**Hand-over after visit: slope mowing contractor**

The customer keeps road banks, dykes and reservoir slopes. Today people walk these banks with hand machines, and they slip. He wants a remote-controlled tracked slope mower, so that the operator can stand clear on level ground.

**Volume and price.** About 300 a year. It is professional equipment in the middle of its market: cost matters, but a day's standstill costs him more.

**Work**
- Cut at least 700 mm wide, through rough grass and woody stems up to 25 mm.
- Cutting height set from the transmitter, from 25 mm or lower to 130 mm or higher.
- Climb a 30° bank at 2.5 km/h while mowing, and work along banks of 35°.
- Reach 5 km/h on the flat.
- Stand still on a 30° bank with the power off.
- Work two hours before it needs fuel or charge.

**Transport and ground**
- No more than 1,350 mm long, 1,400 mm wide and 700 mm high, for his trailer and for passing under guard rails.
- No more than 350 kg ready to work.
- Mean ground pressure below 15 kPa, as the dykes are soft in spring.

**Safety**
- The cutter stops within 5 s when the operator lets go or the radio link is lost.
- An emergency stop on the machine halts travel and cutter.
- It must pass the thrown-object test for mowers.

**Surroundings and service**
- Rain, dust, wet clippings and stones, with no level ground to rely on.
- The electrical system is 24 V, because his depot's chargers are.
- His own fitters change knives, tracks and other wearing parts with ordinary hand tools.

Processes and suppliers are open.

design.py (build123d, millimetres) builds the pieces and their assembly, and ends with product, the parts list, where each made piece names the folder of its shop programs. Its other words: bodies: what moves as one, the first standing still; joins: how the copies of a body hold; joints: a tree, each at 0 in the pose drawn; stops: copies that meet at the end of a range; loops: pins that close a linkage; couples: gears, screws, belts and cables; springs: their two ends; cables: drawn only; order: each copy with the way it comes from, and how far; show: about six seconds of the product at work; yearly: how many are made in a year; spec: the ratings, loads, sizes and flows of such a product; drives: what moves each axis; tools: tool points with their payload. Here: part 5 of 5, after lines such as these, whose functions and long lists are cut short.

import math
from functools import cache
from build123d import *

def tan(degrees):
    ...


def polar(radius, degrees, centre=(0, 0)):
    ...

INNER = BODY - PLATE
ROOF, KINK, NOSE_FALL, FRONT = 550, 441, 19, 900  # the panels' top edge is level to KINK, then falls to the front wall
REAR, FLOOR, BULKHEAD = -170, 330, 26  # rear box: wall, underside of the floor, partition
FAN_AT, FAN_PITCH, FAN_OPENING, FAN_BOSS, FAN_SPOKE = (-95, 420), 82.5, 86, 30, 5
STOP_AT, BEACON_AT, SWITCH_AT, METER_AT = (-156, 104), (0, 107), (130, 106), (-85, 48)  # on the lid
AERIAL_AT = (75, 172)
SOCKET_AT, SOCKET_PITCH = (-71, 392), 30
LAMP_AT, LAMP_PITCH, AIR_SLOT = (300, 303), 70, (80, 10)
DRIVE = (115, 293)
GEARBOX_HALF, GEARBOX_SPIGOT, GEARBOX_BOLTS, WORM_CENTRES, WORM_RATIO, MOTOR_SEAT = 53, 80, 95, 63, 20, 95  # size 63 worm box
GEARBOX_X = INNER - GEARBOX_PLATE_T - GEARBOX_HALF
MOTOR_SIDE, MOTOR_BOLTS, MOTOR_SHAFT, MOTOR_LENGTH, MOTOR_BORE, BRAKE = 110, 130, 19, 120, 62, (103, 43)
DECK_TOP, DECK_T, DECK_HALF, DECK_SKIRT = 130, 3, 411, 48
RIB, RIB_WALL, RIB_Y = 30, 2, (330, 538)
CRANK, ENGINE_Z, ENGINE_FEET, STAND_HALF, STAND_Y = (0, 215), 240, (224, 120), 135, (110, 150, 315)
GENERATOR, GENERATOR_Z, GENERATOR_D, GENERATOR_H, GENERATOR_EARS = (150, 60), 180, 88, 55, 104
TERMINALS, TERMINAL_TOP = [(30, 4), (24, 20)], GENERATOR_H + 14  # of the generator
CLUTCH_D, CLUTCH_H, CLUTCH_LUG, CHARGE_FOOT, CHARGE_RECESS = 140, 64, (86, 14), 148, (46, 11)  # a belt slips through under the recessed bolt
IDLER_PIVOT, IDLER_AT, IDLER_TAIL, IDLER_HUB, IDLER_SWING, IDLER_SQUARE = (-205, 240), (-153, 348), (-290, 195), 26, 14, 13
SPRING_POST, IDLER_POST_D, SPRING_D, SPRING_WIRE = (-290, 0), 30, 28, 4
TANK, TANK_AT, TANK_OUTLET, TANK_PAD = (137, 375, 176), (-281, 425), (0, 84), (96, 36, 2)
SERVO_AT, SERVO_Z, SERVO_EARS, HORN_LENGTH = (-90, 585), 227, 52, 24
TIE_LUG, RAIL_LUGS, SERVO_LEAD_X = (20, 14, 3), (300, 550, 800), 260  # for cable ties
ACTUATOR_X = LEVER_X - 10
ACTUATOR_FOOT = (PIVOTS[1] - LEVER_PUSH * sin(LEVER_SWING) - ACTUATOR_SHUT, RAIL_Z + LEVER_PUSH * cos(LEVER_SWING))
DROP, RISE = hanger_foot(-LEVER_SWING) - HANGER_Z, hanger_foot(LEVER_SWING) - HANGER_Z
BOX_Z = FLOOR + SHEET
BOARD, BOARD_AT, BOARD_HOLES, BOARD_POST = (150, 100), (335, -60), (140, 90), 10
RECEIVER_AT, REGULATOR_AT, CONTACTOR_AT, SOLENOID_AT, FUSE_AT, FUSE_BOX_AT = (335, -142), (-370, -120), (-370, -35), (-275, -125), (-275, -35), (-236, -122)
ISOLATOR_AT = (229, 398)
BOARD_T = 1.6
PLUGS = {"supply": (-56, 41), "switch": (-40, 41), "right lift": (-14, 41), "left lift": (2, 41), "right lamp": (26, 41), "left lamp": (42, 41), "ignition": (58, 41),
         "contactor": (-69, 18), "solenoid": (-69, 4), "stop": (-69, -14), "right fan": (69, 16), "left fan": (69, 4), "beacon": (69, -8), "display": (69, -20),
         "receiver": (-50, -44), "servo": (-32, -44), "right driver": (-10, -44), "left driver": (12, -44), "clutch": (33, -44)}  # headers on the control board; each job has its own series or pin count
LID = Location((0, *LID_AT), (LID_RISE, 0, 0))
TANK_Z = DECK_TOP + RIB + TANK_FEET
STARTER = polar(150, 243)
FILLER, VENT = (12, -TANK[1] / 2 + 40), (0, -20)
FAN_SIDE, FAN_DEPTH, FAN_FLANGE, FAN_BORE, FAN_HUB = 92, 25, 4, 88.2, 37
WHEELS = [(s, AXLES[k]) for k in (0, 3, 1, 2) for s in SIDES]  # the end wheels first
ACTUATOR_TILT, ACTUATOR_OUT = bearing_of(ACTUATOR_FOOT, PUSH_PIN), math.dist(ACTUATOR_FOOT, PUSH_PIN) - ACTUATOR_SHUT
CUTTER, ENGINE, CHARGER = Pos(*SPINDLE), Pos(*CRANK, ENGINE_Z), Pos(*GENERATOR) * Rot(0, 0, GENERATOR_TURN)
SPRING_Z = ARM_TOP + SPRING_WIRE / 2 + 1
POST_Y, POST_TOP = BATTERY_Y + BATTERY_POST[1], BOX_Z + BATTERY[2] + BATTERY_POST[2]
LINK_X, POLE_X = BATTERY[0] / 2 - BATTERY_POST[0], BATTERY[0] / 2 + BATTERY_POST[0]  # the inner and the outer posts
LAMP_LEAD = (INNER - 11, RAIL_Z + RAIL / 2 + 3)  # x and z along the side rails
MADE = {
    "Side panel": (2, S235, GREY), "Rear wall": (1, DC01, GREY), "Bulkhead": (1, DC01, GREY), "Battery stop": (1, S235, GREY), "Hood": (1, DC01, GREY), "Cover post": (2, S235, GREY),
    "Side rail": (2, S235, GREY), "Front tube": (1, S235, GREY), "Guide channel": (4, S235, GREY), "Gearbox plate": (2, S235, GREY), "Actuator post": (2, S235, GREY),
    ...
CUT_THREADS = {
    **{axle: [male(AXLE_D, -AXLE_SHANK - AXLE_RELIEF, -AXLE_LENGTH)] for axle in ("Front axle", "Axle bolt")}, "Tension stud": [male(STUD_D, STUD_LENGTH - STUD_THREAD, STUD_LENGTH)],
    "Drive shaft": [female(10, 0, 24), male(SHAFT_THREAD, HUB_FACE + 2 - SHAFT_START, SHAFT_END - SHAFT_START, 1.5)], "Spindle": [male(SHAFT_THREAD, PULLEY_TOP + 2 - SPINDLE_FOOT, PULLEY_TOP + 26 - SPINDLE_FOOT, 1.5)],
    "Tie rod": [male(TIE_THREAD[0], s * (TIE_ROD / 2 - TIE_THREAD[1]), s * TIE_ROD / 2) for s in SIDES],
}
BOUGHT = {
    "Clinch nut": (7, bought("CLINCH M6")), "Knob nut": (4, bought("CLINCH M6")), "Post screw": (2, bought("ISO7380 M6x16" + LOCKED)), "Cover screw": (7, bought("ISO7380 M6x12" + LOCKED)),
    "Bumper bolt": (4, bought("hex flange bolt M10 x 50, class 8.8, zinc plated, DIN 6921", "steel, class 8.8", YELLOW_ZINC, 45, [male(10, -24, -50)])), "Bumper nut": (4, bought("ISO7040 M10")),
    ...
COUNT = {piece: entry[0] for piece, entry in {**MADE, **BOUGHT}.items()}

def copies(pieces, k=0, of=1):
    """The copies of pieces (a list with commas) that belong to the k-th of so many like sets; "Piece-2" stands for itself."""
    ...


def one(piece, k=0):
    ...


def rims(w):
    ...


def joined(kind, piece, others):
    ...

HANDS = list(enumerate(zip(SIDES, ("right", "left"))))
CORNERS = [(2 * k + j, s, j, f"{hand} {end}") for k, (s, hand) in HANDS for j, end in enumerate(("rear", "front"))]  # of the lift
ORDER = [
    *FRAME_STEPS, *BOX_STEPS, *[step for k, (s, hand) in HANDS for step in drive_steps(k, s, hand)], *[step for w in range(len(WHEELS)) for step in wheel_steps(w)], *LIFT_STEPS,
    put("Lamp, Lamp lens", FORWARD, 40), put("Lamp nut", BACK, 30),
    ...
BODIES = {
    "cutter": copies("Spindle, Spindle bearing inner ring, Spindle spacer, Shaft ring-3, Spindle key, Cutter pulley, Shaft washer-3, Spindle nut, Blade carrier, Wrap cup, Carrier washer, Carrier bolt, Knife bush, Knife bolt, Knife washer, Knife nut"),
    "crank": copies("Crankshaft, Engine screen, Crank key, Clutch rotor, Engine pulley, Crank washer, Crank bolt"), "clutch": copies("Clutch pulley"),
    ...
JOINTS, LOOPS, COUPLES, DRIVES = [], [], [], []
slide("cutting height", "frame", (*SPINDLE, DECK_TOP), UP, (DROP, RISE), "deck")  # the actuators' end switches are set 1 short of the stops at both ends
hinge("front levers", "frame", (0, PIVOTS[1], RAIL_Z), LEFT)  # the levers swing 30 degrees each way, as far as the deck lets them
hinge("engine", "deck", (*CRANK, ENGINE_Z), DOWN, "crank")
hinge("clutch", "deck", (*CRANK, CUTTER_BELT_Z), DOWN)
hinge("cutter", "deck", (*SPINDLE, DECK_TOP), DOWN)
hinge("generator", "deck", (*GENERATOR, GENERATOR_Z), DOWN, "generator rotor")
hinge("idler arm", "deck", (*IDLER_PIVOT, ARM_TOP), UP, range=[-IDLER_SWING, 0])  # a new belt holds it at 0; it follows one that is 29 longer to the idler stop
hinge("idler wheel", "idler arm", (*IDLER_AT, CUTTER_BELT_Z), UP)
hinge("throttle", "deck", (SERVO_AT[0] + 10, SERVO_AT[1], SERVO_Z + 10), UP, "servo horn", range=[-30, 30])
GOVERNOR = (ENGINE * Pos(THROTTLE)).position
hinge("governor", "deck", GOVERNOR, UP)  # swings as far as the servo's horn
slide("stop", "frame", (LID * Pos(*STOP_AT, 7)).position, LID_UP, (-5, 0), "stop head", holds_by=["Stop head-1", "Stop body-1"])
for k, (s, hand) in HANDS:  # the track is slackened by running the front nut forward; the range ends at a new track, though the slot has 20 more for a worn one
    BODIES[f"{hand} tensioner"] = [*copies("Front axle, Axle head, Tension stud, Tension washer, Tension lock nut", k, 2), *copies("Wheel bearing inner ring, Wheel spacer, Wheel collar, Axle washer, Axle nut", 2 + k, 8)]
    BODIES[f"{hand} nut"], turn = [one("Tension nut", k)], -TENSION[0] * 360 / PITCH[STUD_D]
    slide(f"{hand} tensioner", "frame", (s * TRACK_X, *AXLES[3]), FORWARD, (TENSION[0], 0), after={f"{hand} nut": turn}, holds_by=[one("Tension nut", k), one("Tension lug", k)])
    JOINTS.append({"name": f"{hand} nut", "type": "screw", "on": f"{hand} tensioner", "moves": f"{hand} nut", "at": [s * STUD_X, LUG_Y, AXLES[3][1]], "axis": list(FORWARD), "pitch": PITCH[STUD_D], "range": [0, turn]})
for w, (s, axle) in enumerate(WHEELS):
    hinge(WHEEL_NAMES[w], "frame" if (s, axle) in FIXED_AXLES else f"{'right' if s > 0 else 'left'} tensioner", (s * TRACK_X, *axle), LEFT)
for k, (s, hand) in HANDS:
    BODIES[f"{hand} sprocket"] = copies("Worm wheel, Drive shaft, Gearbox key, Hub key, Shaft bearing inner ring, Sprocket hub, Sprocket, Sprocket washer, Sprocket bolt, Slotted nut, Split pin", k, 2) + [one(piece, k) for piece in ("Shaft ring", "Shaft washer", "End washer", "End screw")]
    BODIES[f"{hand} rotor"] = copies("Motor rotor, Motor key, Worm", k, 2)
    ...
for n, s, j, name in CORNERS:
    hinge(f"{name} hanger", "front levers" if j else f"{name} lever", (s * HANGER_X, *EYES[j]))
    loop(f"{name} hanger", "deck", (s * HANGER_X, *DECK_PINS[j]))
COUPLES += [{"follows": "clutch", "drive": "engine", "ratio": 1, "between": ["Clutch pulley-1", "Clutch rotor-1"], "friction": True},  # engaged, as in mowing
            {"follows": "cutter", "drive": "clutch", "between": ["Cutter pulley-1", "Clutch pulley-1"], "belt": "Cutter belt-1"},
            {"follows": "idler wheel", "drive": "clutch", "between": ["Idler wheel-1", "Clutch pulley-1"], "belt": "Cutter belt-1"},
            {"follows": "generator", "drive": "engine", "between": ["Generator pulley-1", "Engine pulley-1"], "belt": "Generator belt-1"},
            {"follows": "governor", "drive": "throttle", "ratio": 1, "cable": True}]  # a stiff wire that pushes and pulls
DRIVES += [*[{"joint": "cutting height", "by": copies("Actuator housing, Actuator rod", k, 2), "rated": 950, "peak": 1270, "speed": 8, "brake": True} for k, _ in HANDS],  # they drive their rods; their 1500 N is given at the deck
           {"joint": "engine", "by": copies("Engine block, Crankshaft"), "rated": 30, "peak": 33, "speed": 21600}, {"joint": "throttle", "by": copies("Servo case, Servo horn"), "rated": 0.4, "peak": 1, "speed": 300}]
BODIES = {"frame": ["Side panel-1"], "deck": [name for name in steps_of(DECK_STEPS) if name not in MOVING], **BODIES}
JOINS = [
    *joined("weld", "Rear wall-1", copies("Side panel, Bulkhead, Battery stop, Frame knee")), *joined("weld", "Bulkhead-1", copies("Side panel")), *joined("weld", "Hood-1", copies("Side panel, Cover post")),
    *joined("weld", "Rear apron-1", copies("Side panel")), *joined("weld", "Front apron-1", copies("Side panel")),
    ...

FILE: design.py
for k, (s, hand) in HANDS:
    carrier = one(f"{hand.title()} carrier")
    JOINS += [*joined("weld", one("Side panel", k), copies("Gearbox plate, Frame knee, Side rail, Guide channel, Actuator post, Post gusset", k, 2) + [carrier]), *joined("press", one("Side panel", k), copies("Knob nut", k, 2)),
              *joined("weld", one("Side rail", k), copies("Guide channel", k, 2) + copies("Tie lug", k, 3)), [one("Post gusset", k), one("Actuator post", k), "weld"],
              *joined("weld", one("Track beam", k), copies("Beam strip, Stitch weld, Tension lug", k, 2) + [carrier]), *joined("weld", one("Axle head", k), copies("Front axle, Tension stud", k, 2)),
              [one("Push nut", k), one("Front lever", k), "weld"], [one("Shaft bearing outer ring", k), one("Shaft housing", k), "press"], [one("Shaft bearing inner ring", k), one("Drive shaft", k), "press"]]
for n in range(COUNT["Beam strip"]):
    JOINS += joined("weld", one("Beam strip", n), copies("Stitch weld", n, COUNT["Beam strip"]))
for w in range(len(WHEELS)):
    JOINS += joined("weld", one("Wheel hub", w), rims(w)) + joined("press", one("Wheel hub", w), copies("Wheel bearing outer ring", w, 8))

for n, s, j, name in CORNERS:
    JOINS += [*joined("weld", one("Front lever" if j else "Rear lever", n // 2), copies("Lever hub, Eye nut", n, 4)), [one("Lever bush", n), one("Lever hub", n), "press"], *joined("press", one("Hanger", n), copies("Hanger bush", n, 4))]


def run(*corners, d=0):
    """Points and directions along a line whose corners are rounded by 3.3 diameters. A word among the corners names the body that carries those after it."""
    body, points = "frame", []
    for corner in corners:
        if isinstance(corner, str):
            body = corner
        else:
            points.append((body, Vector(*corner)))
    ways = [(b - a).normalized() for (_, a), (_, b) in zip(points, points[1:])]
    through = [(*points[0], ways[0])]
    for (body, corner), before, after in zip(points[1:], ways, ways[1:]):
        back = 3.3 * d * tan(before.get_angle(after) / 2)
        through += [(body, corner - before * back, before), (body, corner + after * back, after)] if back > 1 else [(body, corner, after)]
    return [[body, [round(v, 1) for v in point], [round(v, 3) for v in way]] for body, point, way in through + [(*points[-1], ways[-1])]]


def cable(d, colour, *corners):
    return {"d": d, "finish": f"{colour} plastic", "through": run(*corners, d=d)}


def plug(name, z):
    """Rises from a header of the control board."""
    x, y = BOARD_AT[0] + PLUGS[name][0], BOARD_AT[1] + PLUGS[name][1]
    return (x, y, BOX_Z + BOARD_POST + BOARD_T), (x, y, z)


def behind(z, x0, x1):
    """Crosses the box between the batteries and the rear wall."""
    return (x0, REAR + 15, z), (x1, REAR + 15, z)


def under_lid(at_point, depth):
    """Reaches the back of a lid fitting from the rear."""
    return [tuple((LID * Pos(at_point[0], at_point[1] - back, -depth)).position) for back in (45, 0)]


def onto_generator(terminal):
    """Comes down on a terminal from above its gland, with slack for the lowest cut."""
    return [tuple((CHARGER * Pos(*terminal, z)).position) for z in (410, GENERATOR_Z + TERMINAL_TOP)]


def side_cables(s, hand):
    """Motor, encoder and brake, actuator, lamp, fan and commands of one side; the first four share a gland."""
    def own(*points):
        return [(s * x, y, z) for x, y, z in points]

    def from_board(name, z):
        return plug(name, z) if s > 0 else (*plug(name, z), *behind(z, plug(name, z)[0][0], -400))
    gland = polar(38, ACTUATOR_TILT + 90, polar(4, ACTUATOR_TILT, ACTUATOR_FOOT))
    return [
        cable(16, "orange", *own((306, -2, 434), (306, -57, 434), (414, -57, 434), (414, 84, 434), (402, 109, 428))),
        cable(6, "black", *own((375, -2, 434), (375, -28, 434), (421, -28, 446), (421, 96, 446), (GEARBOX_X, 104, ENCODER_Z), (GEARBOX_X, 154, ENCODER_Z))),
        cable(6, "black", *from_board(f"{hand} lift", 404 if s > 0 else 470), *own(*([(410, -70, 404)] if s > 0 else []), (410, -70, 447), (410, 92, 447), (326, 106, 490), (326, 270, 490), (ACTUATOR_X, 350, gland[1])),
              f"{hand} actuator", *own((ACTUATOR_X, *gland))),
        cable(4, "black", *from_board(f"{hand} lamp", 420 if s > 0 else 478), *own(*([(415.5, -56, 420)] if s > 0 else []), (415.5, -56, 449.5), (415.5, 86, 449.5), (330, 104, 498), (330, 250, 498),
                                                                                  (LAMP_LEAD[0], 262, 498), (LAMP_LEAD[0], 268, LAMP_LEAD[1]), (LAMP_LEAD[0], 835, LAMP_LEAD[1]), (LAMP_AT[0], 835, LAMP_LEAD[1]), (LAMP_AT[0], 835, LAMP_AT[1]), (LAMP_AT[0], FRONT - 10, LAMP_AT[1]))),
        cable(3, "black", *from_board(f"{hand} fan", 392 if s > 0 else 486), *own(*([(402, FAN_AT[0], 392)] if s > 0 else []), (402, FAN_AT[0], 465), (INNER - FAN_DEPTH + 2, FAN_AT[0], 465))),
        cable(4, "grey", *from_board(f"{hand} driver", 433 if s > 0 else 494)[:3], *own(*([(288, -70, 433)] if s > 0 else [(288, REAR + 15, 494), (288, -60, 433)]), (288, -2, 433))),
    ]


POST_Z, RIB_LEAD_Z, ENCODER_Z = POST_TOP - 3, DECK_TOP + RIB + 3, DRIVE[1] + MOTOR_SEAT + MOTOR_LENGTH + BRAKE[1] + 6
CELL_STUD, LOAD_STUD = ISOLATOR_AT[0] - 12, ISOLATOR_AT[0] + 12  # the isolator's two sides
# Rails. 24 V, 150 A: two 12 V batteries in series; plus through the fuse, minus through the isolator. The charging socket feeds it 10 A through the fuse box.
#   The generator's 55 A go on two 25 mm2 leads to the regulator, and through it and the charge fuse straight to the batteries: the isolator or a blown fuse leaves every load dead, and the engine stops.
#   24 V drive, 2 x 60 A (90 A peak): after the contactor, on 16 mm2 to the two drivers. 12 V, 120 A for seconds: from the batteries' link through the starter fuse and the solenoid to the starter, back by the engine's earth lead.
#   24 V control, 10 A: from the fuse through the fuse box, the board's own fuse and the power switch. 5 V, 1 A: the board's converter, for its processor, the receiver and the servo.
# Track motors, 49 A rated and 67 A peak: each has its driver and an orange 3 x 10 mm2 cable; its encoder and its brake share a shielded cable to that driver, whose brake output releases it. The grey cables carry the commands.
# Lift actuators: two reversing relays of the board. Lamps, solenoid and ignition: a relay each. Fans, beacon and display: the control rail. Servo: the board's pulse output.
# Blade clutch, 2 A: from the relays' rail, through a transistor of the board. It is off for starting and travel and when the radio is lost, and its brake is then on.
# Stop button: one contact opens the contactor's coil and the relays' rail, so that drives and lift stop and the brakes of tracks and cutter close; the ignition relay then falls and earths the magneto. The other tells the processor.
# The glands grip the leads that leave the box. Ring terminals, plugs, the hoses' clips and the ties at the tie lugs aren't drawn
CABLES = [
    cable(9, "red", (-POLE_X - 8, POST_Y, POST_Z), (-214, POST_Y, POST_Z), (-214, -10, 397), (-275, -10, 397), (-275, -10, 366)),  # battery to fuse
    cable(9, "red", (-275, -60, 366), (-275, -60, 401), (-351, -37, 401)),  # fuse to contactor
    cable(7, "red", (-384, -30, 400), (-372, 8, 400), (-372, 8, 426)),  # contactor to the drivers
    cable(7, "red", (-384, -41, 401), (-384, -95, 401), *behind(440, -384, 372), (372, -70, 400), (372, 8, 400), (372, 8, 426)),
    cable(9, "black", (8 - LINK_X, POST_Y, POST_Z), (LINK_X - 8, POST_Y, POST_Z)),  # link
    cable(9, "black", (POLE_X + 8, POST_Y, POST_Z), (CELL_STUD + 1, -24, POST_Z), (CELL_STUD, -24, 403)),  # battery to isolator
    cable(7, "black", (LOAD_STUD + 5, -24, 398), (270, 4, 398), (270, 4, 426)),  # isolator to the drivers
    cable(7, "black", (LOAD_STUD, -28, 398), (LOAD_STUD, -90, 398), *behind(450, LOAD_STUD, -256), (-256, -85, 402), (-256, 8, 402), (-256, 8, 426)),
    cable(9, "red", (-LINK_X, POST_Y - 41, POST_TOP + 10), (-40, -75, POST_TOP + 2), (-120, -150, POST_Z + 1), (-275, -136, POST_Z), (-275, -136, 394)),  # starter fuse to solenoid
    cable(9, "red", (-271, -114, 390), (-235, -95, 390), (-235, -40, 363), (-235, 104, 363), (-172, 104, 345), (-140, 50, 318),
          "deck", (-45, 38, 276), (CRANK[0] + STARTER[0], CRANK[1] + STARTER[1], ENGINE_Z + 46)),  # to the starter
    cable(9, "black", (LOAD_STUD, -28, 398), (236, -75, 398), *behind(420, 230, -226), (-226, -80, 374), (-235, 0, 374), (-235, 90, 374), "deck", (-220, 200, ENGINE_Z + 90), (-112, 150, ENGINE_Z + 34)),  # engine's earth, in a loop for the lowest cut
    cable(9, "black", (-370, -152, 368), (-370, -152, 460), (300, -152, 460), (300, -70, 398), (295, -10, 398), (295, 108, 398), "deck", *onto_generator(TERMINALS[0])),  # generator to regulator, both leads
    cable(9, "black", (-382, -152, 368), (-382, -162, 460), (310, -162, 460), (310, -70, 398), (305, -10, 396), (305, 120, 396), "deck", *onto_generator(TERMINALS[1])),
    cable(7, "red", (-352, -110, 368), (-352, -110, POST_TOP + 4), (-120, -90, POST_TOP + 4), (30 - POLE_X, POST_Y - 11, POST_TOP + 4)),  # regulator to charge fuse
    cable(7, "black", (-340, -135, 368), (-340, -135, 430), *behind(430, -300, CELL_STUD), (CELL_STUD, -70, 398), (CELL_STUD, -28, 398)),  # regulator to the isolator's battery side
    cable(5, "red", (SOCKET_AT[0], REAR + 16, SOCKET_AT[1]), (SOCKET_AT[0] - 30, REAR + 20, SOCKET_AT[1]), (-229, REAR + 20, 388), (-229, -132, BOX_Z + 26)),  # charging socket
    cable(5, "black", (SOCKET_AT[0], REAR + 16, SOCKET_AT[1]), (SOCKET_AT[0] + 30, REAR + 20, SOCKET_AT[1]), (212, REAR + 20, 392), (LOAD_STUD - 3, -28, 396)),
    cable(5, "red", (-269, -60, 362), (-246, -66, 358), (-246, -102, 350)),  # fuse to fuse box
    cable(4, "red", *plug("supply", 408), *behind(408, 260, -243), (-243, -132, BOX_Z + 26)),  # the board's supply
    cable(4, "black", *plug("supply", 394), (LOAD_STUD + 4, -24, 396)),
    cable(3, "black", *plug("contactor", 502), *behind(502, 266, -345), (-345, -70, 440), (-360, -58, 390)),  # coils
    cable(3, "black", *plug("solenoid", 506), *behind(506, 266, -292), (-292, -125, 380)),
    cable(4, "black", *plug("stop", 520), (200, -125, 520), *under_lid(STOP_AT, 38)),  # the lid's fittings
    cable(4, "black", *plug("switch", 400), (235, -85, 440), (225, -110, 515), *under_lid(SWITCH_AT, 38)),
    cable(3, "black", *plug("beacon", 500), (210, -118, 526), *under_lid(BEACON_AT, 20)),
    cable(3, "black", *plug("display", 496), (200, -150, 512), *under_lid((METER_AT[0], METER_AT[1] + 20), 32)[:1], tuple((LID * Pos(*METER_AT, -32)).position)),
    cable(3, "black", (RECEIVER_AT[0] - 20, RECEIVER_AT[1], BOX_Z + 20), (RECEIVER_AT[0] - 20, RECEIVER_AT[1], 490), (215, -40, 535), *under_lid(AERIAL_AT, 14)[:1], tuple((LID * Pos(*AERIAL_AT, -10)).position)),
    *[cable(3, colour, *plug("receiver", z), (RECEIVER_AT[0] + dx, RECEIVER_AT[1], z), (RECEIVER_AT[0] + dx, RECEIVER_AT[1], BOX_Z + 20)) for colour, z, dx in (("grey", 388, 0), ("black", 394, 8))],
    cable(4, "black", *plug("servo", 391), (288, -40, 388), (288, 0, 388), (288, 90, 388), (290, 150, 388),
          "deck", (SERVO_LEAD_X, 210, 260), (SERVO_LEAD_X, 270, RIB_LEAD_Z), (SERVO_LEAD_X, RIB_Y[1] + 5, RIB_LEAD_Z), (70, RIB_Y[1] + 5, RIB_LEAD_Z), (30, SERVO_AT[1], RIB_LEAD_Z), (-20, SERVO_AT[1], SERVO_Z - 15), (SERVO_AT[0] + 20, SERVO_AT[1], SERVO_Z - 15)),
    cable(4, "black", *plug("clutch", 391), (295, -40, 384), (295, 0, 384), (295, 90, 384), (296, 155, 384),
          "deck", (SERVO_LEAD_X + 8, 215, 262), (SERVO_LEAD_X + 8, 275, RIB_LEAD_Z + 4), (SERVO_LEAD_X + 8, RIB_Y[0] + 30, RIB_LEAD_Z + 4), (170, RIB_Y[0] + 30, 222), (95, RIB_Y[0], 222), (*polar(CLUTCH_D / 2, 50, CRANK), 222)),
    cable(3, "black", *plug("ignition", 388), (330, -12, 388), (302, -8, 388), (302, 104, 388), (270, 150, 410), "deck", (200, 160, ENGINE_Z + 122), (100, 160, ENGINE_Z + 122)),
    *side_cables(1, "right"), *side_cables(-1, "left"),
    cable(9, "black", "deck", (TANK_AT[0] + TANK[0] / 2 + 12, TANK_AT[1] + TANK_OUTLET[0], TANK_Z + TANK_OUTLET[1]), (-175, TANK_AT[1] + TANK_OUTLET[0], TANK_Z + TANK_OUTLET[1] - 20), (-120, 465, 260), (-120, 465, ENGINE_Z + 62)),  # fuel hose
    cable(7, "black", "deck", (TANK_AT[0] + 28, TANK_AT[1] + VENT[1], TANK_Z + TANK[2] + 8), (-196, TANK_AT[1] + VENT[1], TANK_Z + TANK[2] + 8)),  # the tank breathes into the air cleaner
    cable(1.5, "grey", "servo horn", (SERVO_AT[0] + 10 - HORN_LENGTH, SERVO_AT[1], SERVO_Z + 17), "governor", tuple(GOVERNOR - (HORN_LENGTH, 0, 0))),  # throttle wire
]

product = {
    "name": "Remote-controlled tracked slope mower",
    "yearly": 300,
    "pieces": {**{piece: {"folder": piece.lower().replace(" ", "_"), "material": material, "finish": finish, **({"threads": CUT_THREADS[piece]} if piece in CUT_THREADS else {})} for piece, (_, material, finish) in MADE.items()},
               **{piece: entry for piece, (_, entry) in BOUGHT.items()}},
    "bodies": BODIES,
    "joins": JOINS,
    "joints": JOINTS,
    "loops": LOOPS,
    "couples": COUPLES,
    "stops": [{"joint": "cutting height", "at": DROP, "between": ["Guide block-1", "Catch bolt-1"]}, {"joint": "cutting height", "at": RISE, "between": ["Guide block-1", "Side rail-1"]},
              {"joint": "idler arm", "at": 0, "between": ["Idler wheel-1", "Cutter belt-1"]}, {"joint": "idler arm", "at": -IDLER_SWING, "between": ["Idler arm-1", "Engine stand-1"]}],
    "springs": [{"copy": "Idler spring-1", "from": ["deck", [*SPRING_POST, SPRING_Z]], "to": ["idler arm", [*IDLER_TAIL, SPRING_Z]]}],
    "drives": DRIVES,
    "tools": [{"on": "Tank-1", "at": [*TANK_AT, TANK_Z + TANK[2] / 2], "payload_kg": 5.6}],
    "cables": CABLES,
    "order": ORDER,
    "show": [{"move": {"throttle": 25, "engine": 720}, "seconds": 1, "steady": True},
             {"move": {"cutting height": RISE, "engine": 2160, "right track": 360, "left track": 360, "right fan": 1440, "left fan": 1440}, "seconds": 2, "steady": True},
             {"move": {"cutting height": DROP + 10, "engine": 3600, "right track": 720, "left track": 720}, "seconds": 2, "steady": True},
             {"move": {"cutting height": 0, "engine": 4320, "right track": 900, "left track": 540}, "seconds": 1, "steady": True}],
    "spec": {"size": [1250, 1270, 590], "grams": 293000, "volts": 24},
}
